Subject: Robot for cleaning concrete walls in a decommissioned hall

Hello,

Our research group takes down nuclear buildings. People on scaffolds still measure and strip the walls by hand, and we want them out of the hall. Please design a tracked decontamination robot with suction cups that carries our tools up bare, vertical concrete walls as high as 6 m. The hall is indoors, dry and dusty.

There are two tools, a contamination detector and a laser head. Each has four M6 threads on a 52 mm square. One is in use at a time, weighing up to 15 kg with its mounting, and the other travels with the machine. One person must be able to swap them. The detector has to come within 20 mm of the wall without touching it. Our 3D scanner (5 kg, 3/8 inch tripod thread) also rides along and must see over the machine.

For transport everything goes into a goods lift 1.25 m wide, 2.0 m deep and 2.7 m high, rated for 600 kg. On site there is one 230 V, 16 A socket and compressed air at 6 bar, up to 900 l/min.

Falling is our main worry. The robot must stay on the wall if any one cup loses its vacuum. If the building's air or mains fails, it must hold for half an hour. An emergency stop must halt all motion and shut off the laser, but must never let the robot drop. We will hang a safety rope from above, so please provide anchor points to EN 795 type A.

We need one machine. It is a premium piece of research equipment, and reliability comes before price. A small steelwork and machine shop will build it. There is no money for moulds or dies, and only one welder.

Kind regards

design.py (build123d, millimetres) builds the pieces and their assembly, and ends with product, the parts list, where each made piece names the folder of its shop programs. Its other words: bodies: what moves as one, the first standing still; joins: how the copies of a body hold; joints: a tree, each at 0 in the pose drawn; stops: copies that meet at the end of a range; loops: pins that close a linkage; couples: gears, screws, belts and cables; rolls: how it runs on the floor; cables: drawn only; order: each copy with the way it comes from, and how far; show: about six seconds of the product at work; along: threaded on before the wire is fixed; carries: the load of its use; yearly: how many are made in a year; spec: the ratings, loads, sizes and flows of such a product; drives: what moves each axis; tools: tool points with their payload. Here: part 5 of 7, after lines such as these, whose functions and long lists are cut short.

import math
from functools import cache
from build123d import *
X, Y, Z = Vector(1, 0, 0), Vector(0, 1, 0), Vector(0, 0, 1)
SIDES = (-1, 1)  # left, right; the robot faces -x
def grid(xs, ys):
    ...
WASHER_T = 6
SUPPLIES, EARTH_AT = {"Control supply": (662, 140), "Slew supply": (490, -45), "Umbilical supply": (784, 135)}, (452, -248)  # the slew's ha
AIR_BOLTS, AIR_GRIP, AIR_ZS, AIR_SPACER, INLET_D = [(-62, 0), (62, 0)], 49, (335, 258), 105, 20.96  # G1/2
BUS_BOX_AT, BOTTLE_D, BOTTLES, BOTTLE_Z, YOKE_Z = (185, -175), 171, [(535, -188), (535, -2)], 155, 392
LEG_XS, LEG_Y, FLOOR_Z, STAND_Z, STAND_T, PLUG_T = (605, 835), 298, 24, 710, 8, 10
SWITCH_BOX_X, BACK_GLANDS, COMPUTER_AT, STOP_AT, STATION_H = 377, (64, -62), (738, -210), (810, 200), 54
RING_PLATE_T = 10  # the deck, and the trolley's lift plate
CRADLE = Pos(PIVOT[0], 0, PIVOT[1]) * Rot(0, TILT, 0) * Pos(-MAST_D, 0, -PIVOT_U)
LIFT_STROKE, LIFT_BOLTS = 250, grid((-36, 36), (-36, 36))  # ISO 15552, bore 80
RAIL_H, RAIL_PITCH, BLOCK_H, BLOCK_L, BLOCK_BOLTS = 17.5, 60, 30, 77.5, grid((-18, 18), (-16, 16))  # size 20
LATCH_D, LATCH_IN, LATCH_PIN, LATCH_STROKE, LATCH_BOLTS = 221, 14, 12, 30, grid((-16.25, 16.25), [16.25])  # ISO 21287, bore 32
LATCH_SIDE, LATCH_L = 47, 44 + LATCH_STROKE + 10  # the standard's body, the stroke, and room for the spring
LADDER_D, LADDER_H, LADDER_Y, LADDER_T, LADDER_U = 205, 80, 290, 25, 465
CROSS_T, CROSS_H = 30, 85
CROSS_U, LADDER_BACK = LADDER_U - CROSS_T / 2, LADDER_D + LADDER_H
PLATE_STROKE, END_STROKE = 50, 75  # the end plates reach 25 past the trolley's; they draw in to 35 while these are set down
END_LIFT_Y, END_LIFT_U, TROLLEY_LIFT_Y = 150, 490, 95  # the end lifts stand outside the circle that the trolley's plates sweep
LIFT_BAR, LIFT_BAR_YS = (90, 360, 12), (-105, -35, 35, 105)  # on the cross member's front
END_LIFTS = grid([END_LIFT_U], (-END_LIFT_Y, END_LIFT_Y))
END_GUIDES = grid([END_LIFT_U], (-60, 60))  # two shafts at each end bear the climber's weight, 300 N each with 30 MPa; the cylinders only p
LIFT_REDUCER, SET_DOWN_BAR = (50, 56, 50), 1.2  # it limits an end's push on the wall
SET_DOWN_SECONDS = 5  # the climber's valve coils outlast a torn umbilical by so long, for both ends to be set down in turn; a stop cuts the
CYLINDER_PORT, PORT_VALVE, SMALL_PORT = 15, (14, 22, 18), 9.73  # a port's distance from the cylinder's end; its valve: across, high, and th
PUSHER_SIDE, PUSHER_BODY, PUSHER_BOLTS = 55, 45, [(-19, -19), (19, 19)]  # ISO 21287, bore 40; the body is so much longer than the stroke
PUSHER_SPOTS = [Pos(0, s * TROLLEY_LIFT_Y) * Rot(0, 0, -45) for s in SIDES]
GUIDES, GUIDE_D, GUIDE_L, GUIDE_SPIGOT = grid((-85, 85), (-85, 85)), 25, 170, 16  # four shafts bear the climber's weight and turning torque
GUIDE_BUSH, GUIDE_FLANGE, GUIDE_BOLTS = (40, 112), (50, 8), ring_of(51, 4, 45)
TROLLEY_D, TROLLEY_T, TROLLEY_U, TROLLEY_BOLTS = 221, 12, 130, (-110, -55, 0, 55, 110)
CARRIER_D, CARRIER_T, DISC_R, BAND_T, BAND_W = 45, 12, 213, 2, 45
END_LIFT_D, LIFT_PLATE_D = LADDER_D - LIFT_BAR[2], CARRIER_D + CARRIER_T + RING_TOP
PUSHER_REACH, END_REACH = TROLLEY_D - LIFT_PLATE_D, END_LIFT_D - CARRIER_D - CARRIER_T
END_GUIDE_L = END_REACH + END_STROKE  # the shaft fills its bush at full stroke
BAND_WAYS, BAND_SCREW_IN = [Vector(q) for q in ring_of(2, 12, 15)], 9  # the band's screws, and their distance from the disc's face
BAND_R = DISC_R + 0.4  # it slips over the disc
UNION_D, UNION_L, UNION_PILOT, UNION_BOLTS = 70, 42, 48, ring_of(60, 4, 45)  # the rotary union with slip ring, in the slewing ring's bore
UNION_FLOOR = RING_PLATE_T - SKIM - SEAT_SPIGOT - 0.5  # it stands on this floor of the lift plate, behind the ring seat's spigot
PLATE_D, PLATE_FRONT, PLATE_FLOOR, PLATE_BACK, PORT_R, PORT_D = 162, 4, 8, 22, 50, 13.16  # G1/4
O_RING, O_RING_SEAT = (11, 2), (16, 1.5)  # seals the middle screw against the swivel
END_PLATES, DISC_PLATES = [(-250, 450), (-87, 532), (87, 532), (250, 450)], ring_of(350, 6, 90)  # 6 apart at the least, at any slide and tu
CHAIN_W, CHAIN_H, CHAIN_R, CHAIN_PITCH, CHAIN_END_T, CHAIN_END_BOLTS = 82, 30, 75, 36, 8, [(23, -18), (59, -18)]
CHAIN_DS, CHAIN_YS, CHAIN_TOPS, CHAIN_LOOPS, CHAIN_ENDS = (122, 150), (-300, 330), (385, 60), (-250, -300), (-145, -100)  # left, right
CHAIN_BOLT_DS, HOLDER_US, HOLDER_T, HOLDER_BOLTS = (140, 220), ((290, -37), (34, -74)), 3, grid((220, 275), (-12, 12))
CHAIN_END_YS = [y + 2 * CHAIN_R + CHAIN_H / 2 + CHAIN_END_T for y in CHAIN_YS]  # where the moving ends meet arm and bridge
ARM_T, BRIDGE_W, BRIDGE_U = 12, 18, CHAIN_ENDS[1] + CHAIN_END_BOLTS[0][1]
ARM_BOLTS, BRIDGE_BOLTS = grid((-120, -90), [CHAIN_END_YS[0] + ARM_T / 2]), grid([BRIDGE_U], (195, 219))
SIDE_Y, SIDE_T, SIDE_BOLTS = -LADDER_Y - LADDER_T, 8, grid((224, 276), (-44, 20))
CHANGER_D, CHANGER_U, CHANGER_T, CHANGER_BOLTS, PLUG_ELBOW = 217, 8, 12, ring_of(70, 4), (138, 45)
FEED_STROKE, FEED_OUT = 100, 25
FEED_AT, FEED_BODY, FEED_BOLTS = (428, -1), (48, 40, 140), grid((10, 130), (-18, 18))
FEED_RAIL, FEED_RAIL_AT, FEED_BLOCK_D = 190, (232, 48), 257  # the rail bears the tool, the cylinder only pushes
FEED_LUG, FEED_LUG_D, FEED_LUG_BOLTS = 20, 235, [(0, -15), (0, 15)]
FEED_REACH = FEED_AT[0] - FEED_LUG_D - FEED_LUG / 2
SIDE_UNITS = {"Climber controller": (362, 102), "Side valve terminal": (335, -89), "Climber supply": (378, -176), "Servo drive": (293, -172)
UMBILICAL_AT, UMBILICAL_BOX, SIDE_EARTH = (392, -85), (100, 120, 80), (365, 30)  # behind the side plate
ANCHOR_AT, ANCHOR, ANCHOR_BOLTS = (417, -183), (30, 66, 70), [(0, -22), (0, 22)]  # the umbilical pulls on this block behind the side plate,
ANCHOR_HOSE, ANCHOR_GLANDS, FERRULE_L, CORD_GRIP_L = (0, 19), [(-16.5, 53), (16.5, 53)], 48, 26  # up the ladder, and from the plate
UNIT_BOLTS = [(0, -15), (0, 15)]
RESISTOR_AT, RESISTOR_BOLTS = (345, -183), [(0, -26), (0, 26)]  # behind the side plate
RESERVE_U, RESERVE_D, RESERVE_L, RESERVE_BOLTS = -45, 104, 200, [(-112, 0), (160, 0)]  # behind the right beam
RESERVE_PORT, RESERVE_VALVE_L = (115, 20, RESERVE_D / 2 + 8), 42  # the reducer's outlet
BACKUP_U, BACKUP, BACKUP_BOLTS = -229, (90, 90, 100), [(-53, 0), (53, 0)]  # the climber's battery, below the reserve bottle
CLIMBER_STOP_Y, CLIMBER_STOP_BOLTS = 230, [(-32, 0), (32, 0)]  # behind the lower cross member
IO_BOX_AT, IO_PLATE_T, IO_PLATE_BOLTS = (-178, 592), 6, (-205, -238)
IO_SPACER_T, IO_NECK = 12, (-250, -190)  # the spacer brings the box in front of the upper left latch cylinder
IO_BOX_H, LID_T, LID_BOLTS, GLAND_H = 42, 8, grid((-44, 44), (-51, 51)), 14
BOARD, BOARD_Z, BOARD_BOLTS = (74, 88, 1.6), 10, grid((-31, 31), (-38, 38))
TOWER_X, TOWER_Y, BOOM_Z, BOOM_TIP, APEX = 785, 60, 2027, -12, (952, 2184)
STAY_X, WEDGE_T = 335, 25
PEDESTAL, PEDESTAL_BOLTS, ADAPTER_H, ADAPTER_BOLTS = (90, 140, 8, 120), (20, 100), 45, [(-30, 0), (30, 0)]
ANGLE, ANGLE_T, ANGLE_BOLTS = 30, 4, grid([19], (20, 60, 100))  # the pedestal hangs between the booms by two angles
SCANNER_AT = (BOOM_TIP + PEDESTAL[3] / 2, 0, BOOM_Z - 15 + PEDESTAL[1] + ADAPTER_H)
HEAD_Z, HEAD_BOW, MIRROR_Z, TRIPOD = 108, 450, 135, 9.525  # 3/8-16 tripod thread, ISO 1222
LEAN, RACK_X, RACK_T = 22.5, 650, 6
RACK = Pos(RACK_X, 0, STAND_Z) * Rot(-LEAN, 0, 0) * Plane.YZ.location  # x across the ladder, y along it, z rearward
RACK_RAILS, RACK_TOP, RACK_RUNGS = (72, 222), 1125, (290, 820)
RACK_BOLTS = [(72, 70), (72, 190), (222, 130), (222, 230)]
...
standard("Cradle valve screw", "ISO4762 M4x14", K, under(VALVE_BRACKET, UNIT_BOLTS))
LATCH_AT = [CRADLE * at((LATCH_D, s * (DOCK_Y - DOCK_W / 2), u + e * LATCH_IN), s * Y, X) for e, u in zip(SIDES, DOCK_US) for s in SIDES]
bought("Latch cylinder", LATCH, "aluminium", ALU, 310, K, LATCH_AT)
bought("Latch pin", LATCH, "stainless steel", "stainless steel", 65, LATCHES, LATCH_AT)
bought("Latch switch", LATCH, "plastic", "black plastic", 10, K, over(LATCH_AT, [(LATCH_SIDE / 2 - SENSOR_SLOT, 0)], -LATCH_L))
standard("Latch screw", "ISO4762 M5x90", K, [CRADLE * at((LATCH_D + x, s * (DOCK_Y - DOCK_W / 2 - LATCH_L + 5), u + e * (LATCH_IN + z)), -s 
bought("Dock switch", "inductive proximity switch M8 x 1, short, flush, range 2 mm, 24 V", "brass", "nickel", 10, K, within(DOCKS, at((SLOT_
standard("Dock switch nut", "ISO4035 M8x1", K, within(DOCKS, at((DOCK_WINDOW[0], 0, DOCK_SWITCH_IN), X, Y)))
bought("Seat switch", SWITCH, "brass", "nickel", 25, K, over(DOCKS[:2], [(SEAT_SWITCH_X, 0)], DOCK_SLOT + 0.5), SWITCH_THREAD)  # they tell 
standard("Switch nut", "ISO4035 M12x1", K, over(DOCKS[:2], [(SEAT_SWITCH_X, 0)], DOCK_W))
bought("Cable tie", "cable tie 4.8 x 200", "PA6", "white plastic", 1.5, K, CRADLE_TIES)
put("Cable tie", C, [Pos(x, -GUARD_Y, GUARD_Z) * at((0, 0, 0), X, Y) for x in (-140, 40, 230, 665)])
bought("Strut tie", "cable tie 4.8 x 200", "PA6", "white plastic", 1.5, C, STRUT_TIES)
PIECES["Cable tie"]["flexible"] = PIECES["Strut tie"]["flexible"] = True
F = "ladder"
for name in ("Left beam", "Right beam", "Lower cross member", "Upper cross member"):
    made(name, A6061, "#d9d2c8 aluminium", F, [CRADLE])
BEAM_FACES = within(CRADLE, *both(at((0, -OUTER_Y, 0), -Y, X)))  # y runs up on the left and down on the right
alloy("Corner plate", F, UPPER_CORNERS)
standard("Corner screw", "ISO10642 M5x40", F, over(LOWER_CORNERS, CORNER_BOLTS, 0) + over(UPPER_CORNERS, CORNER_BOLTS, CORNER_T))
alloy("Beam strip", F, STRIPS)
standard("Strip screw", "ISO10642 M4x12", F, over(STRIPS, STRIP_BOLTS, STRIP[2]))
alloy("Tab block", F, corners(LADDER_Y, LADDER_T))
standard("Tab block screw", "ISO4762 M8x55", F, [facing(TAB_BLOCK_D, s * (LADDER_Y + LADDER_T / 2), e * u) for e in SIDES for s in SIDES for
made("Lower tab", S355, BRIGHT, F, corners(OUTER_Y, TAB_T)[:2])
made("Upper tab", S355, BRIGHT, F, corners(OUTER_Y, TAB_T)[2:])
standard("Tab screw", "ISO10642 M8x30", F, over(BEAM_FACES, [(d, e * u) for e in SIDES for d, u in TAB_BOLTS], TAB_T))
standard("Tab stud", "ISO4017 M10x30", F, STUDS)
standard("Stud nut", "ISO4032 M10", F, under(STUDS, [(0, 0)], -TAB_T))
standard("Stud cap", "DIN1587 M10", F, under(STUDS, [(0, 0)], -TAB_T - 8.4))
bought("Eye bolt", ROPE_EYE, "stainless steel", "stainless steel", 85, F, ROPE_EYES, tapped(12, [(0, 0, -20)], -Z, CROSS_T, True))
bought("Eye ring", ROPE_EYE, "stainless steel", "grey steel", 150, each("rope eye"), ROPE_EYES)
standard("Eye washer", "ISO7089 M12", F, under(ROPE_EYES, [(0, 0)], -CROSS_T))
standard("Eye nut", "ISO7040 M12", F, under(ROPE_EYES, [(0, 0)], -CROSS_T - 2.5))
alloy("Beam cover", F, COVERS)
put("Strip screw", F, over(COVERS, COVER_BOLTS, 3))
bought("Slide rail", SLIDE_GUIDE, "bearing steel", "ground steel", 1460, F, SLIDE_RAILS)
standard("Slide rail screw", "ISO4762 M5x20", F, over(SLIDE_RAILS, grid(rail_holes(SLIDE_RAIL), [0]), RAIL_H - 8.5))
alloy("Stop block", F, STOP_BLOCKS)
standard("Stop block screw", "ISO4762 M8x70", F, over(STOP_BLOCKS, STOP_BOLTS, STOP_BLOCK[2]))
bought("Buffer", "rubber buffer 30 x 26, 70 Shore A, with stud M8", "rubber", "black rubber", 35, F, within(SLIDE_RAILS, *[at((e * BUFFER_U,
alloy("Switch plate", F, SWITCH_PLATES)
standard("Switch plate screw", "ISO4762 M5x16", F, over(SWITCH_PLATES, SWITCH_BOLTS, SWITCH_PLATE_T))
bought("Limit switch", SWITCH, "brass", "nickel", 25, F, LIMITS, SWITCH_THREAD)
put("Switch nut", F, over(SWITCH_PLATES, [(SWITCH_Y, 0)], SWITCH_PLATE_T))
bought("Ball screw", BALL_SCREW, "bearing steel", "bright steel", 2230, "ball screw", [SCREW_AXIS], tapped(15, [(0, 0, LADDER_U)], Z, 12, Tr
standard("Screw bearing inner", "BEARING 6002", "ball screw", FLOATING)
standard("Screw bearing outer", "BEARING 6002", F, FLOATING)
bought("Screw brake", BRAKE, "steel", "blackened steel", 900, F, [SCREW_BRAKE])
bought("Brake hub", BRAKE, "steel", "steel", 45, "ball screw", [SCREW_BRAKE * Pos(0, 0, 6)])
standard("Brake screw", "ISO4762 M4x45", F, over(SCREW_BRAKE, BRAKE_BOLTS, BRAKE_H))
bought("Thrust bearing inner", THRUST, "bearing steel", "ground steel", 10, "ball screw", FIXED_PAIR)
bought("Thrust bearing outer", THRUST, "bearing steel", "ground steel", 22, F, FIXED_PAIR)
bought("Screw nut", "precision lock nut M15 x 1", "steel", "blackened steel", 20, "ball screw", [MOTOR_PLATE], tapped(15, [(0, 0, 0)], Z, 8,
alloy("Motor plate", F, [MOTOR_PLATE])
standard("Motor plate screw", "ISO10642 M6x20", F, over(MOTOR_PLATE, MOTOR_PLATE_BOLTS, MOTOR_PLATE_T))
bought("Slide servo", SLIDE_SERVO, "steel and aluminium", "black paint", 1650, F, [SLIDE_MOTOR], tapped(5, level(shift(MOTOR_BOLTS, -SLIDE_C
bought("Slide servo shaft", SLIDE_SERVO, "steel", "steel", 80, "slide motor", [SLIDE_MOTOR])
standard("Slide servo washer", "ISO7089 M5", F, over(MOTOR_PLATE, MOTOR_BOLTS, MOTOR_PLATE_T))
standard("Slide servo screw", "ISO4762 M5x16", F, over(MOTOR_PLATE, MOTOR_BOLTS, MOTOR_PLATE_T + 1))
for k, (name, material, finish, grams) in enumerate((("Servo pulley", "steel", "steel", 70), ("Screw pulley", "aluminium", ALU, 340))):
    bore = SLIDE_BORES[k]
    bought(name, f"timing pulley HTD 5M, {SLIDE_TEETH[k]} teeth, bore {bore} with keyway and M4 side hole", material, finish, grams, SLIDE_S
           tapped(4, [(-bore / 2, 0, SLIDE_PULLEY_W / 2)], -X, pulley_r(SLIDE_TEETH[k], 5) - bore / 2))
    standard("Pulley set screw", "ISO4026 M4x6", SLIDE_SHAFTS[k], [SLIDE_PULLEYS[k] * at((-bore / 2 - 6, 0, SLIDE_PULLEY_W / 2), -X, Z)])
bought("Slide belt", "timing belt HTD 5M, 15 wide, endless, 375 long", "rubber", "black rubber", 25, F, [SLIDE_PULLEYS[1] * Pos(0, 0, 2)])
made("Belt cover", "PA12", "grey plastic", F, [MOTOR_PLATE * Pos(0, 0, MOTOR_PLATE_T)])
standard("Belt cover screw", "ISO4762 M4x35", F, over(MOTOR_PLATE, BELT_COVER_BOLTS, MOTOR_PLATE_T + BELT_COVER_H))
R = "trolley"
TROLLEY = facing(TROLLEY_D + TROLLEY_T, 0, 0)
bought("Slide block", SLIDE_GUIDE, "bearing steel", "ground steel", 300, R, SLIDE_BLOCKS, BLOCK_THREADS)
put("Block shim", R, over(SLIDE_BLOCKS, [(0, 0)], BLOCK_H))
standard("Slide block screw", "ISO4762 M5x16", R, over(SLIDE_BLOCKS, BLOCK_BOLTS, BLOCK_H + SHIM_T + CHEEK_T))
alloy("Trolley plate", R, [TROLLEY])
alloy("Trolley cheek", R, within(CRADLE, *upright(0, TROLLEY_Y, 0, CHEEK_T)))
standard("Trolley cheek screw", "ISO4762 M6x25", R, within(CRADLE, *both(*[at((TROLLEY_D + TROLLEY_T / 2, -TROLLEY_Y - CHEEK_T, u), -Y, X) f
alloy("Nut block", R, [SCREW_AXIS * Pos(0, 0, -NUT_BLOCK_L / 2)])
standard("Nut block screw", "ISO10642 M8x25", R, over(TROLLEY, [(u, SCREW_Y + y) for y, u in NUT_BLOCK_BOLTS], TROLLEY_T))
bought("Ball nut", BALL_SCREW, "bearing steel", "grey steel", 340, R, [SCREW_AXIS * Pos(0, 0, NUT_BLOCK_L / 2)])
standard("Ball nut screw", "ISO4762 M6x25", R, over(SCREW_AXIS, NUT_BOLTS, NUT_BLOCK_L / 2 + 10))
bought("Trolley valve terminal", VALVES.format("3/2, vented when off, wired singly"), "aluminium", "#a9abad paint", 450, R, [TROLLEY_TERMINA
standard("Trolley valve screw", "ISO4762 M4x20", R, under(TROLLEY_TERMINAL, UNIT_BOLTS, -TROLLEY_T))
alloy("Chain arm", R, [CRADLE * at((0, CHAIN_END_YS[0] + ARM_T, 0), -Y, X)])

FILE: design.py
alloy("Chain bridge", R, [CRADLE * Pos(0, 0, BRIDGE_U - ARM_T / 2)])
standard("Chain arm screw", "ISO4762 M6x25", R, under(TROLLEY, ARM_BOLTS + BRIDGE_BOLTS))
CHAINS, CHAIN = within(CRADLE, *[at((d, y, 0), X, Y) for d, y in zip(CHAIN_DS, CHAIN_YS)]), "cable chain 82 x 30, bend radius 75, with end bracket and steel thread inserts"
bought("Left cable chain", CHAIN, "polyamide", "black plastic", 750, F, CHAINS[:1], tapped(5, chain_holes(0), X, 7))
bought("Right cable chain", CHAIN, "polyamide", "black plastic", 600, F, CHAINS[1:])
BRACKETS = within(CRADLE, *[at(p, -Y, X) for p in zip(CHAIN_DS, CHAIN_END_YS, CHAIN_ENDS)])
bought("Chain end", CHAIN, "polyamide", "black plastic", 25, R, BRACKETS, tapped(5, level(CHAIN_END_BOLTS, 0), Z, CHAIN_END_T))
standard("Chain end screw", "ISO7380 M5x20", R, under(BRACKETS[0], CHAIN_END_BOLTS, -ARM_T))
standard("Bridge end screw", "ISO7380 M5x25", R, under(BRACKETS[1], CHAIN_END_BOLTS, -BRIDGE_W))
standard("Right chain screw", "ISO7380 M5x16", F, within(CHAINS[1], *[at((x + 7, u, z), X, Y) for x, u, z in chain_holes(1)]))

HOLDER = BEAM_FACES[0] * Pos(0, HOLDER_US[0][0], 0)
made("Chain holder", A6061, "#dcc8bc aluminium", F, [HOLDER])
standard("Holder screw", "ISO7380 M5x10", F, over(HOLDER, HOLDER_BOLTS + [(CHAIN_BOLT_DS[0], 0)], HOLDER_T))

# Plate lifts: lower end, upper end, trolley
CLUSTERS = ["lower cluster", "upper cluster", "trolley lift"]
LIFT_BARS = [facing(LADDER_D, 0, 0, e * Z) for e in SIDES]
alloy("Lift bar", F, LIFT_BARS)
standard("Lift bar screw", "ISO4762 M8x30", F, over(LIFT_BARS, grid([CROSS_U], LIFT_BAR_YS), LIFT_BAR[2]))
CYLINDERS = [facing(END_LIFT_D, s * END_LIFT_Y, e * END_LIFT_U, -Y) for e in SIDES for s in SIDES]
HELD = "piloted check valves and position transmitter 24 V"
END_PUSHER, PUSHER = (f"compact air cylinder 40 x {stroke}, 754 N at 6 bar, with floating coupling{more}" for stroke, more in ((END_STROKE, " and position transmitter 24 V"), (PLATE_STROKE, f", {HELD}")))
bought("Plate cylinder", END_PUSHER, "aluminium", "anodised aluminium", 660, F, CYLINDERS, tapped(6, level(PUSHER_BOLTS, 0), Z, 16) + tapped(SMALL_PORT, END_PORTS, Y, 8))
bought("Plate yoke", END_PUSHER, "steel", "chrome", 270, CLUSTERS[:2], CYLINDERS, tapped(8, [(0, 0, END_REACH)], -Z, 16))
bought("Port valve", "piloted check valve G1/8 with throttle, two push-in sockets for 6 mm tube, a blanking plug, and a pilot socket for 4 mm tube", "brass and plastic", "black plastic", 30, F, within(CYLINDERS, *[at(port, -Y, X) for port in END_PORTS]),
       tapped(SMALL_PORT, [(0, 0, 0)], -Z, 6, True))
standard("End cylinder screw", "ISO10642 M6x25", F, under(LIFT_BARS, END_CYLINDER_BOLTS))
bought("Lift reducer", f"pressure reducer locked at {SET_DOWN_BAR} bar, with relief, free return flow, two 4 mm sockets on its inlet side, and a bypass valve 24 V 2 W that is shut without current", "aluminium", "#a9abad paint", 330, F,
       over(LIFT_BARS, [(END_LIFT_U, 0)], LIFT_BAR[2]), UNIT_THREADS)
standard("Reducer screw", "ISO10642 M4x20", F, under(LIFT_BARS, REDUCER_BOLTS))
PUSHERS = within(facing(TROLLEY_D, 0, 0), *PUSHER_SPOTS)
bought("Trolley cylinder", PUSHER, "aluminium", "anodised aluminium", 560, R, PUSHERS, tapped(6, level(PUSHER_BOLTS, 0), Z, 16))
bought("Trolley rod", PUSHER, "steel", "chrome", 220, CLUSTERS[2], PUSHERS, tapped(8, [(0, 0, PUSHER_REACH)], -Z, 14))
standard("Trolley cylinder screw", "ISO4762 M6x25", R, under(PUSHERS, PUSHER_BOLTS, -TROLLEY_T))
GUIDE_BUSHES, GUIDE_BODIES = over(TROLLEY, GUIDES, TROLLEY_T) + over(LIFT_BARS, END_GUIDES, LIFT_BAR[2]), [R, F]
bought("Guide bush", "flanged tandem linear plain bearing 25 x 40 x 112, polymer liners, static 17 kN", "aluminium", "anodised aluminium", 260, GUIDE_BODIES, GUIDE_BUSHES)
standard("Guide bush screw", "ISO4762 M5x20", GUIDE_BODIES, over(GUIDE_BUSHES, GUIDE_BOLTS, GUIDE_FLANGE[1]))
made("Guide shaft", "hardened shaft steel", "ground steel", CLUSTERS[2], over(LIFT_PLATE, GUIDES, 0))
put("End washer", CLUSTERS[2], over(LIFT_PLATE, GUIDES, RING_PLATE_T))
put("End screw", CLUSTERS[2], over(LIFT_PLATE, GUIDES, RING_PLATE_T + WASHER_T))
CARRIERS = [facing(CARRIER_D + CARRIER_T, 0, 0, e * Z) for e in SIDES]
alloy("End carrier", CLUSTERS[:2], CARRIERS)
standard("Carrier screw", "ISO4762 M8x25", CLUSTERS[:2], over(CARRIERS, END_LIFTS, CARRIER_T))
made("End shaft", "hardened shaft steel", "ground steel", CLUSTERS[:2], over(CARRIERS, END_GUIDES, 0))
put("End washer", CLUSTERS[:2], over(CARRIERS, END_GUIDES, CARRIER_T))
put("End screw", CLUSTERS[:2], over(CARRIERS, END_GUIDES, CARRIER_T + WASHER_T))
alloy("Lift plate", CLUSTERS[2], [LIFT_PLATE])
standard("Lift plate screw", "ISO4762 M8x20", CLUSTERS[2], over(PUSHERS, [(0, 0)], PUSHER_REACH + RING_PLATE_T))
alloy("Trolley disc", TURNING[1], [DISC])
made("Guard band", A5052, ALU, TURNING[1], [DISC * Pos(0, 0, CARRIER_T - BAND_W)])
standard("Band screw", "ISO7380 M4x10", TURNING[1], within(DISC, *[at(way * (BAND_R + BAND_T) + Z * (CARRIER_T - BAND_SCREW_IN), way, Z) for way in BAND_WAYS]))

# Air and bus cross the trolley's turning joint in a rotary union: the lift plate holds its housing, and the disc's spoke turns its rotor
UNION_AT = LIFT_PLATE * Pos(0, 0, UNION_FLOOR) * Rot(0, 0, 90)
UNION = "rotary union with slip ring, IP65, endless, drag 0.3 N m: one air way of bore 6 for 10 bar with push-in sockets for 8 mm tube, four gold rings for 24 V 2 A and fieldbus with keyed M8 plugs; drive fork"
bought("Rotary union", UNION, "aluminium", "anodised aluminium", 350, CLUSTERS[2], [UNION_AT], tapped(4, level(UNION_BOLTS, 0), Z, 10))
bought("Union rotor", UNION, "stainless steel", "grey steel", 200, TURNING[1], [UNION_AT])
standard("Union screw, thread lock", "ISO4762 M4x10", CLUSTERS[2], under(LIFT_PLATE, UNION_BOLTS))

# Suction plates, each with its port turned outward
SPOTS = [f * Pos(u, y, CARRIER_T) * Rot(0, 0, math.degrees(math.atan2(y, u))) for f, points in ((CARRIERS[0], [q[::-1] for q in END_PLATES]), (CARRIERS[1], [q[::-1] for q in END_PLATES]), (DISC, DISC_PLATES)) for u, y in points]
GRIPS = [CLUSTERS[0]] * 4 + [CLUSTERS[1]] * 4 + [TURNING[1]] * 6
PLATES, SWIVEL_H = over(SPOTS, [(0, 0)], CARRIER_D - PLATE_BACK), CARRIER_D - PLATE_BACK
FLOORS = over(PLATES, [(0, 0)], PLATE_BACK - PLATE_FLOOR)
bought("Plate swivel", "rubber swivel mount 50 x 23, M10 stud and M10 inside thread", "rubber and steel", "black rubber", 110, GRIPS, SPOTS, tapped(10, [(0, 0, 0)], -Z, CARRIER_T, True) + tapped(10, [(0, 0, SWIVEL_H)], -Z, 13))
alloy("Suction plate", GRIPS, PLATES)
standard("Plate O ring", "ORING {}x{}".format(*O_RING), GRIPS, over(PLATES, [(0, 0)], O_RING_SEAT[1] / 2))
standard("Plate screw", "ISO10642 M10x25", GRIPS, FLOORS)
made("Plate seal", "foam", "#56524f rubber", GRIPS, FLOORS)
made("Plate pad", "rubber NBR", "#d9dcdc plastic", GRIPS, FLOORS)
EJECTOR = ("two-stage vacuum ejector G1/4, nozzle 1 mm, uses 55 l/min, 4.5 to 6 bar to 0.92 bar of vacuum; draws 90 l/min free, 15 l/min at 0.55 bar and 5 l/min at 0.8 bar; 24 V 1 W, "
           "with filter, check valve, air saving, measuring vacuum switch, blow-off and normally open supply valve; air and bus pass through; with blanking plug")
bought("Ejector", EJECTOR, "plastic", "black plastic", 100, GRIPS, over(PLATES, [(PORT_R, 0)], 0), tapped(PORT_D, [(0, 0, 0)], Z, 9, True))
join("glue", "Plate seal", "Suction plate")
join("glue", "Plate pad", "Suction plate")

# Equipment on the left beam
SIDE = BEAM_FACES[0]
alloy("Side plate", F, [SIDE])
standard("Side plate screw", "ISO10642 M6x20", F, over(SIDE, SIDE_BOLTS, SIDE_T))
standard("Side chain screw", "ISO7380 M5x14", F, over(SIDE, [(CHAIN_BOLT_DS[0], HOLDER_US[0][1])], SIDE_T))
for name, sold_as, finish, grams in (("Climber controller", "logic controller 24 V 8 W with fieldbus, eight switch inputs, four analogue, and eight outputs", "#eeebe2 plastic", 300), ("Side valve terminal", VALVES.format("5/3 with vented centre, fieldbus"), "#a9abad paint", 450),
                                     ("Climber supply", "DC converter in a mesh case, 48 V to 24 V 120 W, no fan, coated board", "zinc steel", 500), ("Servo drive", "two-axis servo drive 48 V 20 A peak with brake outputs, brake chopper and safe torque off", "#33363a plastic", 400)):
    bought(name, sold_as, "aluminium and plastic", finish, grams, F, over(SIDE, [SIDE_UNITS[name]], SIDE_T), UNIT_THREADS)
standard("Side unit screw", "ISO4762 M4x16", F, under(over(SIDE, SIDE_UNITS.values(), 0), UNIT_BOLTS) + over(SIDE, shift(UNIT_BOLTS, *UMBILICAL_AT), SIDE_T))
bought("Umbilical box", f"die-cast connection box IP65 with cord grips, network socket, configurable two-channel safety relay that cuts the valves' coils at once, but feeds them for {SET_DOWN_SECONDS} seconds if the 48 V fail within 0.5 s of the stop loop, and air inlet with check valve and pressure switch", "aluminium", "#d8d9d6 paint", 1050, F,
       under(SIDE, [UMBILICAL_AT]), UNIT_THREADS)
UMBILICAL_ANCHOR = under(SIDE, [ANCHOR_AT])[0]
alloy("Umbilical anchor", F, [UMBILICAL_ANCHOR])
put("End screw", F, over(SIDE, shift(ANCHOR_BOLTS, *ANCHOR_AT), SIDE_T))
HOSE_ENDS, CORD_GRIPS = within(UMBILICAL_ANCHOR, *[at((s * ANCHOR[0] / 2, *ANCHOR_HOSE), s * X, Y) for s in SIDES]), within(UMBILICAL_ANCHOR, *[at((ANCHOR[0] / 2, *q), X, Z) for q in ANCHOR_GLANDS])
bought("Tube fitting", "push-in fitting G1/2 for 10 mm tube", "brass", "nickel", 60, F, HOSE_ENDS[:1], tapped(INLET_D, [(0, 0, 0)], -Z, 10, True))
bought("Hose ferrule", "steel hose fitting G1/2 with crimped ferrule, for braided hose 16 across", "steel", "zinc steel", 110, F, HOSE_ENDS[1:], tapped(INLET_D, [(0, 0, 0)], -Z, 12, True))
bought("Cord grip", "slim cord grip M20 x 1.5 with clamping collet, for leads of 7 to 10 mm", "brass", "nickel", 35, F, CORD_GRIPS, tapped(20, [(0, 0, 0)], -Z, 6, True))
RESISTOR = under(SIDE, [RESISTOR_AT])
bought("Brake resistor", "braking resistor 22 ohms 50 W in an aluminium case", "aluminium", ALU, 40, F, RESISTOR)
standard("Resistor screw", "ISO4762 M4x8", F, over(RESISTOR, RESISTOR_BOLTS, 2))
RESERVE, CLIMBER_STOP = CRADLE * at((LADDER_BACK, LADDER_Y + LADDER_T / 2, RESERVE_U), X, Z), CRADLE * at((LADDER_D + CROSS_H, CLIMBER_STOP_Y, -CROSS_U), X, Y)
bought("Reserve bottle", "carbon air bottle 1.1 l, 300 bar, on its holder, with filling valve, reducer to 5 bar, check and relief valves and pressure switch", "aluminium and carbon fibre", "dark grey paint", 1700, F, [RESERVE],
       tapped(PORT_D, [RESERVE_PORT], -Y, 11))
standard("Reserve screw", "ISO4762 M6x20", F, over(RESERVE, RESERVE_BOLTS, 6))
RESERVE_VALVE, BACKUP_AT = RESERVE * at(RESERVE_PORT, Y, X), CRADLE * at((LADDER_BACK, LADDER_Y + LADDER_T / 2, BACKUP_U), X, Z)
bought("Reserve valve", "latching 2/2 air valve G1/4, 24 V pulses, stays as it is without current, with position switch and hand override", "brass and plastic", "black plastic", 190, F, [RESERVE_VALVE], tapped(PORT_D, [(0, 0, 0)], -Z, 9, True))
bought("Climber battery", "uninterruptible DC supply 24 V 5 A, IP65, on its holder: LiFePO4 battery 25.6 V 3 Ah with charger, protection, thermistor, fuse, low-voltage cut-off and remote off", "aluminium and lithium cells", "dark grey paint", 1250, F, [BACKUP_AT])
put("Reserve screw", F, over(BACKUP_AT, BACKUP_BOLTS, 6))
SMALL_STATION = "compact emergency stop station, two break contacts, 24 V"
bought("Climber stop", SMALL_STATION, "plastic", "yellow plastic", 100, F, [CLIMBER_STOP])
bought("Climber stop button", SMALL_STATION, "plastic", "red plastic", 30, F, [CLIMBER_STOP * Pos(0, 0, STATION_H)])
standard("Climber stop screw", "ISO4762 M4x14", F, over(CLIMBER_STOP, CLIMBER_STOP_BOLTS, 4))
EARTHS = [Pos(*EARTH_AT, BOTTLE_Z) * Rot(0, 0, 180), SIDE * at((*SIDE_EARTH, 0), -Z, -Y)]  # on the chassis, and on the climber
EARTH_ENDS = [(p * Pos(EARTH_L - EARTH_B / 2, 0, EARTH_TUBE / 2)).position for p in EARTHS]
bought("Earth tag", "bare ring terminal 4 mm2, M5", "copper, tinned", "tin", 1.5, [C, F], EARTHS)
standard("Earth screw", "ISO4762 M5x8", [C, F], over(EARTHS, [(0, 0)], EARTH_T))
FEED, FEED_WAY = facing(FEED_AT[0], SIDE_Y - SIDE_T - FEED_BODY[1] / 2, FEED_AT[1]), SIDE * Pos(*FEED_RAIL_AT, SIDE_T)
FEEDER, FEED_GUIDE = f"block air cylinder 25 x {FEED_STROKE}, 295 N at 6 bar, with {HELD}", f"profile rail 20, {FEED_RAIL} long, with one carriage for 200 N m"
bought("Feed cylinder", FEEDER, "aluminium", "anodised aluminium", 560, F, [FEED])
bought("Feed rod", FEEDER, "steel", "chrome", 100, "tool carrier", [FEED], tapped(6, [(0, 0, FEED_REACH)], -Z, 14))
bought("Feed rail", FEED_GUIDE, "bearing steel", "ground steel", 420, F, [FEED_WAY])
bought("Feed block", FEED_GUIDE, "bearing steel", "ground steel", 300, "tool carrier", [FEED_WAY * Pos(FEED_BLOCK_D - FEED_RAIL_AT[0], 0, 0)], BLOCK_THREADS)
standard("Feed rail screw", "ISO4762 M5x16", F, over(FEED_WAY, grid(rail_holes(FEED_RAIL), [0]), RAIL_H - 8.5))
standard("Feed cylinder screw", "ISO4762 M5x40", F, over(SIDE, [(FEED_AT[0] - z, FEED_AT[1] + x) for z, x in FEED_BOLTS], SIDE_T + FEED_BODY[1] - 7))
CHANGER, TOOL_CHANGER = SIDE * Pos(CHANGER_D, CHANGER_U, SIDE_T + BLOCK_H + CHANGER_T), "pneumatic tool changer, 25 kg, robot side, stays locked without air, with air and signal modules"
alloy("Changer block", "tool carrier", [CHANGER * Pos(0, 0, -CHANGER_T)])
alloy("Feed lug", "tool carrier", [SIDE * Pos(FEED_LUG_D, FEED_AT[1], SIDE_T + BLOCK_H - FEED_LUG)])
standard("Feed lug screw", "ISO10642 M5x25", "tool carrier", over(CHANGER, CHANGER_LUG_BOLTS, 0))
standard("Feed rod screw", "ISO4762 M6x30", "tool carrier", [FEED * Pos(0, 0, FEED_REACH + FEED_LUG)])
standard("Changer block screw", "ISO10642 M5x18", "tool carrier", over(CHANGER, FEED_BLOCK_BOLTS, 0))
bought("Tool changer", TOOL_CHANGER, "aluminium", "#2e2a29 paint", 900, "tool carrier", [CHANGER])
bought("Changer cone", TOOL_CHANGER, "steel", "stainless steel", 150, "tool carrier", [CHANGER])
bought("Changer plug", TOOL_CHANGER, "brass", "nickel", 80, "tool carrier", [CHANGER])
standard("Changer screw", "ISO4762 M6x35", "tool carrier", over(CHANGER, CHANGER_BOLTS, 26))
IO_PLATE = facing(LADDER_D - IO_SPACER_T, 0, 0)
IO_BOX = facing(LADDER_D - IO_SPACER_T - IO_PLATE_T, *IO_BOX_AT, -Y)
alloy("IO spacer", F, [facing(LADDER_D, 0, 0)])
alloy("IO plate", F, [IO_PLATE])
standard("IO plate screw", "ISO4762 M6x30", F, over(IO_PLATE, grid([CROSS_U], IO_PLATE_BOLTS), IO_PLATE_T))
bought("IO box", "enclosure IP65 100 x 114 x 50 with brass inserts", "ABS", "#e4e5e2 plastic", 130, F, [IO_BOX], tapped(3, level(BOARD_BOLTS, BOARD_Z), -Z, 8) + tapped(4, level(LID_BOLTS, IO_BOX_H), -Z, 12) + tapped(4, level(UNIT_BOLTS, 0), Z, 5.5))
bought("IO lid", "lid 100 x 114 with eight cable glands", "ABS", "#e4e5e2 plastic", 100, F, [IO_BOX * Pos(0, 0, IO_BOX_H)])
put("IO box screw", F, under(IO_BOX, UNIT_BOLTS, -IO_PLATE_T))
standard("IO lid screw", "ISO4762 M4x14", F, over(IO_BOX, LID_BOLTS, IO_BOX_H + LID_T - 4))
made("Valve board", "FR4", "green plastic", F, [IO_BOX * Pos(0, 0, BOARD_Z)])
standard("Board screw", "ISO4762 M3x8", F, over(IO_BOX, BOARD_BOLTS, BOARD_Z + BOARD[2]))

# Stand top, scanner mast and magazine, MAG welded
STAND_TOP = Pos(0, 0, STAND_Z - STAND_T)
steel("Stand top", C, [STAND_TOP])
put("End screw", C, over(WORLD, STAND_BOLTS, STAND_Z))
for name, strut in (("Tower post", TOWER_POST), ("Back post", BACK_POST), ("Boom", BOOM), ("Stay", STAY), ("Knee", KNEE), ("Side rung", SIDE_RUNG)):
    steel(name, C, twice(strut.place))
steel("Stay wedge", C, upright(STAY_X, TOWER_Y - WEDGE_T / 2, BOOM_TOP, WEDGE_T), BRIGHT)
steel("Tower rung", C, [p * TOWER_RUNG.place for p in (Pos(TOWER_X, 0, 1330), Pos(TOWER_X, 0, BOOM_Z), at(on_back_post(2140, 0) + Y * TOWER_Y, BACK_WAY, BACK_FACE))])
steel("Upper tie", C, [UPPER_TIE.place])
steel("Lower tie", C, [LOWER_TIE.place])
TIE_TURNS = [Rot(0, 0, 0), Rot(0, 0, 180)]
steel("Tie foot", C, [RACK * Pos(*bolt, RACK_T) * turn for bolt, turn in zip(TIE_BOLTS, TIE_TURNS)])
steel("Tie pad", C, [at(tie.plane.origin + tie.plane.z_dir * tie.length, X, Plane(RACK).x_dir) * turn for tie, turn in zip((UPPER_TIE, LOWER_TIE), TIE_TURNS)])
standard("Tower screw", "ISO10642 M6x12", C, under(RACK, TIE_BOLTS))
steel("Inner rack tube", C, [RACK * RACK_TUBES[0].place])
steel("Outer rack tube", C, [RACK * RACK_TUBES[1].place])
steel("Rack rung", C, [RACK * Pos(0, q, 0) * RACK_RUNG.place for q in RACK_RUNGS])
steel("Lower rack plate", C, [RACK], BRIGHT)
steel("Upper rack plate", C, [RACK], BRIGHT)
steel("Rack gusset", C, [at((RACK_X + RACK_T, GUSSET_Y + 6, STAND_Z), -Y, X)])
standard("Gusset bolt", "ISO4017 M6x16", C, under(RACK, GUSSET_HOLES))
COUPLING_POST = at((RACK_X, -110, STAND_Z + 16), -X, Z)
steel("Coupling post", C, [COUPLING_POST])
bought("Hose coupling", "blind coupling that parks and shuts the dust hose, M12 stud", "brass", "chrome", 150, C, [COUPLING_POST * Pos(0, 0, 87)], tapped(12, [(0, 0, 0)], -Z, 16, True))
standard("Rack bolt", "ISO4017 M8x55", C, under(RACK, RACK_BOLTS, -40))
standard("Rack nut", "ISO4032 M8", C, over(RACK, RACK_BOLTS, RACK_T))
RACK_TUBE_NAMES = ["Inner rack tube-1", "Outer rack tube-1"]
weld("Stand top", "Tower post", "Back post", "Lower rack plate", "Rack gusset", RACK_TUBE_NAMES)
weld("Tower post", "Boom", "Side rung", "Knee", ["Tower rung-1"], names("Tie pad", 2, 1))
weld(["Upper tie-1", "Lower tie-1"], "Tie foot", "Tie pad")
weld("Back post", "Stay", "Knee", "Side rung", ["Tower rung-3"])
weld("Boom", "Stay wedge", ["Tower rung-2"])
weld("Stay", "Stay wedge")
weld("Upper rack plate", RACK_TUBE_NAMES)
weld("Lower rack plate", "Coupling post")
weld(RACK_TUBE_NAMES, ["Rack rung-1"], ["Rack rung-2"])
COMPUTER, STOP = at((*COMPUTER_AT, STAND_Z - STAND_T), -Z, X), Pos(*STOP_AT, STAND_Z)
STOP_STATION = "emergency stop station, two break contacts, 24 V"
PC = "fanless computer 24 V 45 W with network switch, and separate terminals that pass on the scanner's 24 V"
bought("Computer", PC, "aluminium", "#b8b8b4 paint", 2500, C, [COMPUTER], UNIT_THREADS)
bought("Computer front", PC, "aluminium", "black paint", 100, C, [COMPUTER])
bought("Stop station", STOP_STATION, "plastic", "yellow plastic", 140, C, [STOP], UNIT_THREADS)
bought("Stop button", STOP_STATION, "plastic", "red plastic", 30, C, [STOP * Pos(0, 0, STATION_H)])
standard("Top unit screw", "ISO4762 M4x16", C, under([COMPUTER, STOP], UNIT_BOLTS, -STAND_T))

# Scanner
SCANNER, LASER_3D = Pos(*SCANNER_AT), "3D laser scanner 240 x 200 x 100, 24 V 40 W, with pan motor and mirror motor"
alloy("Pedestal", C, [at((BOOM_TIP, 0, BOOM_Z - 15 + PEDESTAL[1] / 2), X, Y)])
ANGLES = [at((SCANNER_AT[0] - s * PEDESTAL[3] / 2, s * PEDESTAL[0] / 2, BOOM_TOP), s * X, s * Y) for s in SIDES]
alloy("Pedestal angle", C, ANGLES)
put("Tower screw", C, within(ANGLES, *[at((ANGLE_T, y, z), X, Y) for y, z in ANGLE_BOLTS]))
BOOM_BOLTS = [(BOOM_TIP + x, s * TOWER_Y) for s in SIDES for x in PEDESTAL_BOLTS]
standard("Pedestal screw", "ISO7380 M6x45", C, under(WORLD, BOOM_BOLTS, BOOM_Z - 15))
put("Clamp nut", C, over(WORLD, BOOM_BOLTS, BOOM_TOP + ANGLE_T))
alloy("Scanner adapter", C, [SCANNER * Pos(0, 0, -ADAPTER_H)])
standard("Adapter screw", "ISO4017 M6x20", C, under(SCANNER, ADAPTER_BOLTS, -ADAPTER_H - PEDESTAL[2]))
bought("Tripod screw", "socket screw 3/8-16 UNC x 54", "steel", "stainless steel", 35, C, under(SCANNER, [(0, 0)], -ADAPTER_H), tapped(TRIPOD, [(0, 0, 0)], -Z, 54, True))
bought("Scanner base", LASER_3D, "aluminium", ALU, 400, C, [SCANNER], tapped(TRIPOD, [(0, 0, 0)], Z, 11))
bought("Scanner frame", LASER_3D, "aluminium", ALU, 1500, "scanner head", [SCANNER])
for name, finish, grams in (("Scanner cover", "#34363a plastic", 1300), ("Scanner rim", ALU, 100), ("Scanner lid", "#34363a plastic", 80)):
    bought(name, LASER_3D, "plastic", finish, grams, "scanner head", [SCANNER, SCANNER * Rot(0, 0, 180)])
bought("Scanner door", LASER_3D, "plastic", "#2b2d31 plastic", 40, "scanner head", [SCANNER * Rot(0, 0, 180)])
bought("Scanner mirror", LASER_3D, "aluminium", "black paint", 150, "scanner mirror", [SCANNER * at((0, 0, MIRROR_Z), Y, X)])

# Parked tools: the detector below, the laser head above. They are changed by hand; the laser's source, fibre and dust hose are not part of the robot.
PARKED, TOOLS = ["detector tool", "laser tool"], [RACK * Pos(p, q + NECK_AT, 0) for p, q, _ in BAYS]
TOOL_FACES = within(TOOLS, Rot(0, 180, 0))
made("Tool rail", "acetal (POM)", "black plastic", C, within(RACK, *TOOL_RAILS))
standard("Tool rail washer", "ISO7089 M6", C, under(RACK, TOOL_RAIL_HOLES, -TOOL_RAIL[2]))
standard("Tool rail screw", "ISO7380 M6x35", C, under(RACK, TOOL_RAIL_HOLES, -TOOL_RAIL[2] - 1.6))
made("Detector plate", A6061, "#33312f aluminium", PARKED[0], TOOL_FACES[:1])
alloy("Laser plate", PARKED[1], TOOL_FACES[1:])
alloy("Tool neck", PARKED, TOOLS)
standard("Detector screw", "ISO10642 M6x35", PARKED[0], over(TOOL_FACES[0], NECK_BOLTS, TOOL_T))
standard("Laser screw", "ISO10642 M6x40", PARKED[1], over(TOOL_FACES[1], NECK_BOLTS, TOOL_T))
COUPLINGS, TOOL_SIDE = over(TOOL_FACES, [(0, 0)], TOOL_T), "pneumatic tool changer, 25 kg, tool side"
bought("Tool coupling", TOOL_SIDE, "aluminium", "#1f1f24 paint", 500, PARKED, COUPLINGS)
bought("Coupling plug", TOOL_SIDE, "brass", "nickel", 80, PARKED[0], COUPLINGS[:1])
standard("Tool coupling screw", "ISO4762 M6x30", PARKED, over(COUPLINGS, CHANGER_BOLTS, 22))
DETECTOR, LASER_HEAD = TOOLS[0] * Pos(0, 0, NECK_T), TOOLS[1] * Pos(0, 0, NECK_T + HOUSING[3])
GUARD_THREADS = tapped(4, level(GUARD_BOLTS, 0), Z, 10) + tapped(4, level(GUARD_BOLTS, DETECTOR_H), -Z, 10)
bought("Detector", "scintillation detector 24 V 5 W, crystal 76 across, with electronics", "aluminium and steel", "#c9ccd0 paint", 5200, PARKED[0], [DETECTOR], tapped(6, level(NECK_BOLTS, 0), Z, 16) + GUARD_THREADS)
made("Mesh guard", "stainless steel 304", "stainless steel", PARKED[0], [DETECTOR * at((MESH_X, 0, DETECTOR_H / 2), X, Z)])
standard("Mesh screw", "ISO7380 M4x8", PARKED[0], under(DETECTOR, GUARD_BOLTS, -1) + over(DETECTOR, GUARD_BOLTS, DETECTOR_H + 1))
HOUSING_FRONT, HOUSING_BACK = LASER_HEAD * Pos(*HOUSING_AT, 0) * Rot(0, 180, 0), LASER_HEAD * Pos(*HOUSING_AT, HOUSING[2])
alloy("Housing front", PARKED[1], [HOUSING_FRONT])
alloy("Housing back", PARKED[1], [HOUSING_BACK])
alloy("Housing shelf", PARKED[1], [HOUSING_BACK * at((0, q - 5, -HOUSING[2] / 2), Y, X) for q in HOUSING_SHELVES])
standard("Housing screw", "ISO10642 M5x18", PARKED[1], over([HOUSING_FRONT, HOUSING_BACK], HOUSING_BOLTS, HOUSING[3]))
bought("Laser head", "fibre-fed laser ablation head with beam scanner, spring-closed safety shutter, and two wall sensors in series with it, 24 V 15 W", "aluminium", "#8d8683 paint", 1800, PARKED[1], [LASER_HEAD],
       tapped(6, level(NECK_BOLTS, 0), Z, 16))
RACK_BOX = RACK * Pos(*RACK_BOX_AT, RACK_T)
bought("Rack box", "sensor distributor 24 V, IP65", "plastic", "#d8d9d6 plastic", 180, C, [RACK_BOX], tapped(4, level(RACK_BOX_BOLTS, 0), Z, 10))
standard("Rack box screw", "ISO4762 M4x14", C, under(RACK_BOX, RACK_BOX_BOLTS, -RACK_T))

# Sleeves, each under the head of its screw
for name, served, length, tubes in (("Rail sleeve", "Switch box screw", 40, "Left guard rail"), ("Tension sleeve", "Tension screw", 40, "Front bar"),
                                    ("Boom sleeve", "Pedestal screw", 30, "Boom"), ("Rack sleeve", "Rack bolt", 40, RACK_TUBE_NAMES)):
    steel(name, C, [place * Pos(0, 0, -length) for place in PLACES[served]])
    weld(name, tubes)

# ---- Order of assembly

BACK, UP = Plane(CRADLE).x_dir, Plane(CRADLE).z_dir  # away from the wall, and up the ladder
RACK_UP = Plane(RACK).y_dir


def fit(name, *numbers, way=1, travel=None, along=(), **more):
    """Steps for a piece's copies. way: where they come from; 1 or -1 is along each one's own axis. along: the other parts of the same unit."""
    shank = PIECES.get(name, {}).get("bought", "").partition("x")[2]
    found = {}
    for k in numbers or range(1, len(PLACES[name]) + 1):
        axis = way if isinstance(way, Vector) else Plane(PLACES[name][k - 1]).z_dir * way
        found.setdefault(tuple(round(v, 6) + 0 for v in axis), []).extend(f"{part}-{k}" for part in (name, *along))
    return [{"put": parts, "from": list(axis), "travel": travel or (float(shank) + 5 if shank.isdigit() else 100), **more} for axis, parts in found.items()]


def unit(way, travel, *parts):
    return [{"put": list(parts), "from": list(way), "travel": travel}]


def singly(name, **how):
    return [step for k in span(1, len(PLACES[name])) for step in fit(name, k, **how)]


def group(name, way, travel, *steps, **more):
    """Built aside, then put in as one."""
    return [{"group": name, "steps": sum(steps, [])}, {"put": [f"@{name}"], "from": list(way), "travel": travel, **more}]


def guide(kind, k, way, covered, shove):
    """Rail k with its two carriages, which are pushed along to reach the screws that they cover."""
    blocks, count = names(f"{kind} block", 2 * k - 1, 2 * k), len(PLACES[f"{kind} rail screw"]) // 2
    screws = lambda hidden: [count * (k - 1) + n for n in span(1, count) if (n in covered) == hidden]
    return unit(way, 50, f"{kind} rail-{k}", *blocks) + fit(f"{kind} rail screw", *screws(False)) + fit(f"{kind} rail screw", *screws(True), aside={b: list(UP * shove) for b in blocks})


def wound(name, how="wound"):
    return [{"put": [copy], "in_place": how} for copy in names(name)]


def outward(k):
    return Y * SIDES[k - 1]


def bearings(k, spacer):
    """The two bearings of hub k, from its two ends, with the spacer between them."""
    pair = lambda n, way: fit("Wheel bearing outer", n, way=way, travel=40, along=["Wheel bearing inner"])
    return pair(2 * k - 1, -1) + fit(*spacer, travel=150) + pair(2 * k, 1)


def wheel(k):
    rim = fit("Wheel bowl", 2 * k - 1, 2 * k, travel=40) if k < 5 else fit("Idler disc", k - 4)
    return group(f"wheel {k}", Plane(WHEELS[k - 1]).z_dir, 150, fit("Wheel hub", k), rim, bearings(k, ("Wheel spacer", k)))


def sprocket_hub(k):
    return group(f"sprocket hub {k}", outward(k), 200, fit("Sprocket hub", k), fit("Drive bearing outer", k, way=-1, travel=40, along=["Drive bearing inner"]),
                 fit("Wheel bearing outer", 12 + k, travel=40, along=["Wheel bearing inner"]), fit("Hub pulley", k, way=-1), fit("Hub pulley screw", 3 * k - 2, 3 * k - 1, 3 * k))


def span(first, last):
    return range(first, last + 1)


def gear_servo(k):
    return fit("Gear servo", k, way=-1, along=["Gear servo shaft"]) + fit("Gear servo screw", *span(4 * k - 3, 4 * k)) + fit("Pinion", k) + fit("Pinion screw", k, travel=35)


def slewing_ring(k):
    return fit("Slewing outer ring", k, way=-1, along=["Slewing inner ring"]) + fit("Outer ring screw", *span(12 * k - 11, 12 * k)) + fit("Ring gear", k, way=-1) + fit("Ring gear screw", *span(6 * k - 5, 6 * k))


def suction_plates(*numbers):
    return sum((group(f"plate {k}", -BACK, 60, fit("Suction plate", k), fit("Plate seal", k), fit("Plate pad", k), fit("Plate O ring", k, way=-1, travel=10), fit("Ejector", k, way=-1, travel=30)) for k in numbers), [])


def beam(k, name):
    ends = (2 * k - 1, 2 * k)
    return (fit(name) + fit("Beam strip", *ends) + fit("Strip screw", *span(10 * k - 9, 10 * k)) + guide("Slide", k, -outward(k), (5, 8), 60)
            + fit("Stop block", *ends) + fit("Stop block screw", *span(4 * k - 3, 4 * k)) + fit("Buffer", *ends, travel=20))


def end_lift(k):
    pair = (2 * k - 1, 2 * k)
    return group(f"end lift {k}", -BACK, 100, fit("Lift bar", k), fit("Plate cylinder", *pair, along=["Plate yoke"]), fit("Port valve", *span(4 * k - 3, 4 * k), travel=20), fit("End cylinder screw", *span(4 * k - 3, 4 * k)),
                 fit("Guide bush", *[4 + n for n in pair]), fit("Guide bush screw", *span(8 * k + 9, 8 * k + 16)), fit("Lift reducer", k), fit("Reducer screw", *pair))


def end_cluster(k):
    ends = (2 * k + 14, 2 * k + 15)
    return group(f"end carrier {k}", -BACK, END_GUIDE_L, fit("End carrier", k), fit("End shaft", 2 * k - 1, 2 * k, way=-1), fit("End washer", *ends), fit("End screw", *ends))


def by_window(name, travel):
    """Into each dock block's window from the side, then forward."""
    return [{"put": [copy], "path": [list(BACK * travel), list(Y * 50)]} for copy in names(name)]


def latch_unit(k):
    """From the front into the space between the dock blocks, then outward onto block k."""
    way = lambda travel: [list(outward(2 - k % 2) * -travel), list(UP * SIDES[(k - 1) // 2] * -70), list(BACK * -150)]
    return [{"put": [f"Latch {part}-{k}" for part in ("cylinder", "pin", "switch")], "path": way(50)}, {"put": names("Latch screw", 2 * k - 1, 2 * k), "path": way(LATCH_L + 20)}]


def air_row(k, name):
    return group(f"air row {k}", Z, 200, fit(name), fit("Air knob", k), fit("Air solenoid", k), fit("Air gauge", k), fit("Air elbow", 2 * k - 1, 2 * k, *[5] * (k == 1)))


def parked_tool(k, *steps):
    return fit("Tool neck", k, way=-1) + sum(steps, []) + fit("Tool coupling", k, along=["Coupling plug"] * (k == 1)) + fit("Tool coupling screw", *span(4 * k - 3, 4 * k))


CHASSIS = [
    fit("Side beam", 1), fit("Front bar", way=-X), fit("Side beam", 2, way=Y), fit("Rear bar", way=X), fit("Skid", way=-X), fit("Tension sleeve"),
    fit("Road axle", travel=260), fit("Sprocket axle", travel=260),
    fit("Stand leg", 1, 3, way=X), fit("Floor plate", way=X, travel=320), fit("Stand leg", 2, 4, way=X), fit("Base plate"), fit("Air panel", way=Z), fit("Shelf post"), fit("Post plug"), fit("Thread bush", *span(1, 12), way=-1, travel=20),
    fit("Bottle tray"), fit("Battery tray"), fit("Battery post"), fit("Yoke post"), fit("Thread bush", 13, way=-1, travel=20), fit("Bottle yoke"), fit("Earth tag", 1), fit("Earth screw", 1),
    fit("Slew supply", travel=80), fit("Supply screw", 3, 4), fit("Air spacer", way=-X), fit("Air spacer screw")]
DRIVE_TRAIN = [
    *[fit("Track motor", k, way=outward(k), travel=300, along=["Track motor shaft"]) for k in (1, 2)], fit("Motor washer", *span(1, 8), travel=10), fit("Track motor screw"), fit("Draw screw"), fit("Motor pulley"),
    sprocket_hub(1), sprocket_hub(2), wound("Track belt"), *[fit("Sprocket", k, way=outward(k)) for k in (1, 2)], fit("Sprocket bolt"), fit("Axle collar", way=Z), fit("Idler axle", travel=900), fit("Tension screw"), fit("Collar screw"), *[wheel(k) for k in span(1, 6)],
    fit("End washer", *span(1, 10)), fit("End screw", *span(1, 10)), fit("Hub cap"), wound("Track"),
    air_row(1, "Rear air unit"), fit("Rear air screw"), air_row(2, "Front air unit"), fit("Front air screw")]
EQUIPMENT = [
    fit("Air receiver"), fit("Receiver screw"), fit("Radio"), fit("Radio screw"),
    group("shelf", Z, 100, fit("Shelf"), unit(Z, 50, "Bus box-1", "Bus module-1", *names("Bus plug")), fit("IO box screw", 1, 2)), fit("Shelf screw"),
    fit("Lidar bracket"), fit("Lidar foot screw"), fit("Lidar body", way=-X, travel=150, along=["Lidar hood"]), fit("Lidar screw")]
TURNTABLE = [
    fit("Deck post"), group(
        "deck", Z, 250, fit("Deck"), fit("Slide ring"), gear_servo(1), fit("Ring seat", 1),
        group("turntable", Z, 100, fit("Turntable"), fit("Pivot lug", way=Z), fit("Actuator foot", way=Z), fit("Stop post"), fit("Actuator bush", 1, 2, travel=15), slewing_ring(1), fit("Slider", way=-1), fit("Slider screw"),
              fit("Turntable box"), fit("Turntable box screw"), fit("Stop nut"), fit("Stop screw")), fit("Inner ring screw", *span(1, 12))), fit("Motor washer", *span(9, 12), travel=10), singly("Deck screw")]
MAST = group(
    "mast", UP, 200, fit("Mast foot"), fit("Mast tube"), fit("Mast ear", way=-UP), fit("Mast tie"), fit("Actuator ear", way=BACK), fit("Pivot bush"), fit("Actuator bush", 3, 4, travel=15), fit("Inclinometer"), fit("Inclinometer screw"),
    [{"put": ["Lift cylinder-1", "Lift rod-1"], "path": [list(UP * 6), list(BACK * -130)]}], fit("Lift cylinder screw"), *[guide("Mast", k, outward(k), (2, 3, 4, 5), LIFT_STROKE) for k in (1, 2)])
CRADLE_FRAME = group(
    "cradle", UP, 700, group(  # this flat frame is welded first, and goes on the mill for the cheeks' seats
        "cradle back", BACK, 100, fit("Cradle head"), fit("Cradle leg", way=-UP), fit("Cradle rung", way=BACK), fit("Cradle yoke", way=BACK), fit("Cradle rib", way=-BACK), fit("Cradle cheek", way=-UP),
        *[fit("Lower brace", k, way=outward(k)) for k in (1, 2)], fit("Valve bracket", way=BACK)),
    fit("Lower arm", way=-UP), fit("Left upper brace", way=-BACK), fit("Right upper brace", way=-BACK), fit("Elbow", way=-BACK), fit("Upper arm", way=-BACK),
    fit("Dock block", way=-BACK), fit("Fork bar", way=-BACK), fit("Cradle valve terminal"), fit("Cradle valve screw"), fit("Seat switch"), fit("Switch nut", 1, 2),
    by_window("Dock switch", 10), by_window("Dock switch nut", 17), fit("Dock cap"), fit("Dock cap screw"),
    *[latch_unit(k) for k in span(1, 4)])
TILTING = [
    MAST, fit("Pivot shaft", travel=280), fit("End washer", 11), fit("End screw", 11), fit("Actuator housing", way=X, along=["Actuator rod"]), fit("Actuator bolt", travel=48), fit("Actuator washer", travel=20), fit("Actuator nut", travel=20),
    CRADLE_FRAME, fit("Block shim", 2, 4, way=-UP, travel=270), fit("Block shim", 1, 3, way=-UP, travel=140), fit("Mast block screw"), fit("Lift rod screw")]
TROLLEY_UNIT = group(
    "trolley", -BACK, 150, fit("Trolley plate"), fit("Nut block", way=BACK), fit("Nut block screw"), *[fit("Trolley cheek", k, way=outward(k)) for k in (1, 2)], fit("Trolley cheek screw"),
    fit("Trolley valve terminal"), fit("Trolley valve screw"), fit("Chain arm", way=-BACK), fit("Chain bridge", way=-BACK), fit("Chain arm screw"),
    fit("Guide bush", *span(1, 4)), fit("Guide bush screw", *span(1, 16)), fit("Trolley cylinder", along=["Trolley rod"]), fit("Trolley cylinder screw"))
CLIMBER = group(
    "climber", -BACK, 700, fit("Lower cross member"), *[group(f"beam {k}", outward(k), 50, beam(k, name)) for k, name in ((1, "Left beam"), (2, "Right beam"))], fit("Corner screw", *span(1, 16)),
    TROLLEY_UNIT, fit("Block shim", 5, 6, 7, 8, way=BACK), fit("Slide block screw"),
    group("ball screw", UP, 950, fit("Ball screw", along=["Ball nut"]), fit("Screw bearing outer", way=-1, along=["Screw bearing inner"])), fit("Ball nut screw"),
    fit("Upper cross member"), fit("Corner plate"), fit("Corner screw", *span(17, 32)), *[fit("Thrust bearing outer", k, along=["Thrust bearing inner"]) for k in (1, 2)], fit("Screw nut"),
    fit("Motor plate"), fit("Motor plate screw"), fit("Slide servo", way=-1, along=["Slide servo shaft"]), fit("Slide servo washer"), fit("Slide servo screw"),
    fit("Servo pulley"), fit("Pulley set screw", 1), fit("Screw pulley"), fit("Pulley set screw", 2, travel=50), wound("Slide belt"), fit("Belt cover"), fit("Belt cover screw"),
    fit("Screw brake", along=["Brake hub"]), fit("Brake screw"), end_lift(1), end_lift(2), fit("Lift bar screw"),
    fit("Eye bolt", along=["Eye ring"]), fit("Eye washer", travel=25), fit("Eye nut", travel=25),
    fit("Tab block", way=-BACK), fit("Tab block screw"), *[fit(tab, k, way=outward(k)) for tab in ("Lower tab", "Upper tab") for k in (1, 2)], fit("Tab screw"), fit("Tab stud"), fit("Stud nut", travel=25), fit("Stud cap", travel=20),
    fit("Beam cover"), fit("Strip screw", *span(21, 28)), unit(-BACK, 150, "Left cable chain-1", "Chain end-1"), fit("Chain end screw"), fit("Chain holder"), fit("Holder screw"),
    unit(BACK, 200, "Right cable chain-1", "Chain end-2"), fit("Bridge end screw"), fit("Right chain screw"),
    fit("Switch plate"), fit("Switch plate screw"), fit("Limit switch"), fit("Switch nut", 3, 4), fit("Climber battery"), fit("Reserve screw", 3, 4),
    group("reserve", BACK, 100, fit("Reserve bottle"), fit("Reserve valve", travel=20)), fit("Reserve screw", 1, 2), fit("Climber stop", along=["Climber stop button"]), fit("Climber stop screw"),
    fit("IO spacer"), group("valve box", -BACK, 150, fit("IO plate"), fit("IO box"), fit("IO box screw", 3, 4), fit("Valve board"), fit("Board screw"), fit("IO lid"), fit("IO lid screw")), fit("IO plate screw"),
    group("lift plate", -BACK, 250, fit("Lift plate"), fit("Guide shaft", way=-1), fit("End washer", *span(12, 15)), fit("End screw", *span(12, 15)), gear_servo(2),
          fit("Rotary union", along=["Union rotor"]), fit("Union screw, thread lock")), fit("Lift plate screw"), fit("Ring seat", 2),
    group("disc", -BACK, 100, fit("Trolley disc"), fit("Guard band", way=-1), fit("Band screw"), slewing_ring(2)), fit("Inner ring screw", *span(13, 24)),
    end_cluster(1), end_cluster(2), fit("Carrier screw"), fit("Plate swivel"), suction_plates(*span(1, 14)), fit("Plate screw"),
    group("side plate", -Y, 200, fit("Side plate"), group("anchor", Y, 50, fit("Umbilical anchor"), *[fit(name, travel=20) for name in ("Tube fitting", "Hose ferrule", "Cord grip")]), fit("End screw", 20, 21),
          *[fit(name) for name in SIDE_UNITS], fit("Umbilical box"), fit("Side unit screw"), fit("Earth tag", 2), fit("Earth screw", 2), fit("Brake resistor"), fit("Resistor screw")),
    fit("Side plate screw"), fit("Side chain screw"),
    fit("Feed rail", along=["Feed block"]), fit("Feed rail screw", 1), fit("Feed rail screw", 2, 3, aside={"Feed block-1": list(BACK * (FEED_OUT - FEED_STROKE))}),
    fit("Feed cylinder", way=-Y, along=["Feed rod"]), fit("Feed cylinder screw"), group("tool slide", -Y, 100, fit("Changer block"), fit("Feed lug", way=-1), fit("Feed lug screw")),
    fit("Changer block screw"), fit("Feed rod screw"), fit("Tool changer", along=["Changer cone", "Changer plug"]), fit("Changer screw"),
    aside={pin: list(Plane(place).z_dir * -LATCH_STROKE) for pin, place in zip(names("Latch pin"), LATCH_AT)})
TOWER = group(
    "tower", Z, 100, fit("Stand top"), fit("Tower post"), fit("Back post", way=X), fit("Boom", way=Z), fit("Stay wedge", way=Z), fit("Stay", way=Z), *[fit(name, k, way=outward(k)) for name in ("Knee", "Side rung") for k in (1, 2)],
    fit("Tower rung", way=X), fit("Lower rack plate", way=Z), fit("Rack gusset", way=-Y), fit("Coupling post"), fit("Inner rack tube", way=-X), fit("Outer rack tube", way=-X), fit("Rack rung", way=-X),
    fit("Tie pad", way=-X), fit("Upper tie", way=Y), fit("Lower tie", way=-Y), fit("Tie foot", way=-X), fit("Upper rack plate", way=-Y, travel=700), fit("Tower screw", 1, 2), fit("Boom sleeve"), fit("Rack sleeve"),
    fit("Rack bolt"), fit("Rack nut", travel=20), fit("Gusset bolt"), fit("Hose coupling"), fit("Tool rail"), fit("Tool rail washer"), fit("Tool rail screw"), fit("Rack box", way=RACK_UP), fit("Rack box screw"),
    fit("Stop station", along=["Stop button"]), fit("Top unit screw", 3, 4))
BOTTLE_SET = [  # with the computer let down on its leads, the bottles slide out to the rear
    fit("Clamp rod", travel=30), unit(X, 450, *names("Bottle"), *names("Bottle boot"), "Bottle manifold-1"), fit("Bottle clamp"), fit("Clamp nut", 1, travel=30), fit("Computer", way=X, travel=250, along=["Computer front"]), fit("Top unit screw", 1, 2)]
SCANNER_UNIT = group(
    "scanner", -X, 150, unit(Z, 50, *[copy for name in PIECES if PIECES[name].get("bought") == LASER_3D for copy in names(name)]), fit("Scanner adapter", way=-1), fit("Tripod screw"), fit("Pedestal", way=-Z), fit("Adapter screw"),
    *[fit("Pedestal angle", k, way=outward(k)) for k in (1, 2)], fit("Tower screw", *span(3, 8)))
TOOL_SET = [
    [{"group": "detector tool", "steps": fit("Detector") + parked_tool(1, fit("Detector plate"), fit("Detector screw")) + fit("Mesh guard", way=-1, travel=130) + fit("Mesh screw")},
     {"put": ["@detector tool"], "path": [list(RACK_UP * 220), list(Plane(RACK).x_dir * -600)]}],
    group("laser tool", RACK_UP, 260, fit("Housing front"), fit("Housing shelf", way=X), fit("Laser head"), fit("Housing back"), fit("Housing screw"), parked_tool(2, fit("Laser plate"), fit("Laser screw")))]
GUARDS = [
    group("left guard", Z, 450, fit("Left guard rail"), fit("Rail sleeve"), fit("Guard lug", 1, 2, way=Y), fit("Guard tab", way=Y), fit("Left guard strut", way=-X), fit("Guard post", 1, way=-X), fit("Guard foot", 1, way=-Z),
          fit("Switch box", along=["Switch window", "Switch gear"]), fit("Switch box screw")),
    group("right guard", Z, 450, fit("Right guard rail"), fit("Outrigger", way=-Y), fit("Thread bush", *span(14, 17), way=-1, travel=20), fit("Guard lug", 3, 4, way=-Y), fit("Right guard strut", way=-Y), fit("Guard post", 2, way=-Y), fit("Guard foot", 2, way=-Z)), singly("Guard screw"),
    fit("Control box"), fit("Control box screw")]
POWER = [
    *[fit(name, way=X, travel=240) for name in ("Control supply", "Umbilical supply")], fit("Supply screw", 1, 2, *span(5, 8)),
    [{"put": [copy], "path": [list(Z * 30), list(X * 420)]} for copy in names("Battery")], group("strap", Z, 50, fit("Battery strap"), fit("Battery foam", way=-1)), fit("Battery fuse", travel=40), fit("Strap screw")]
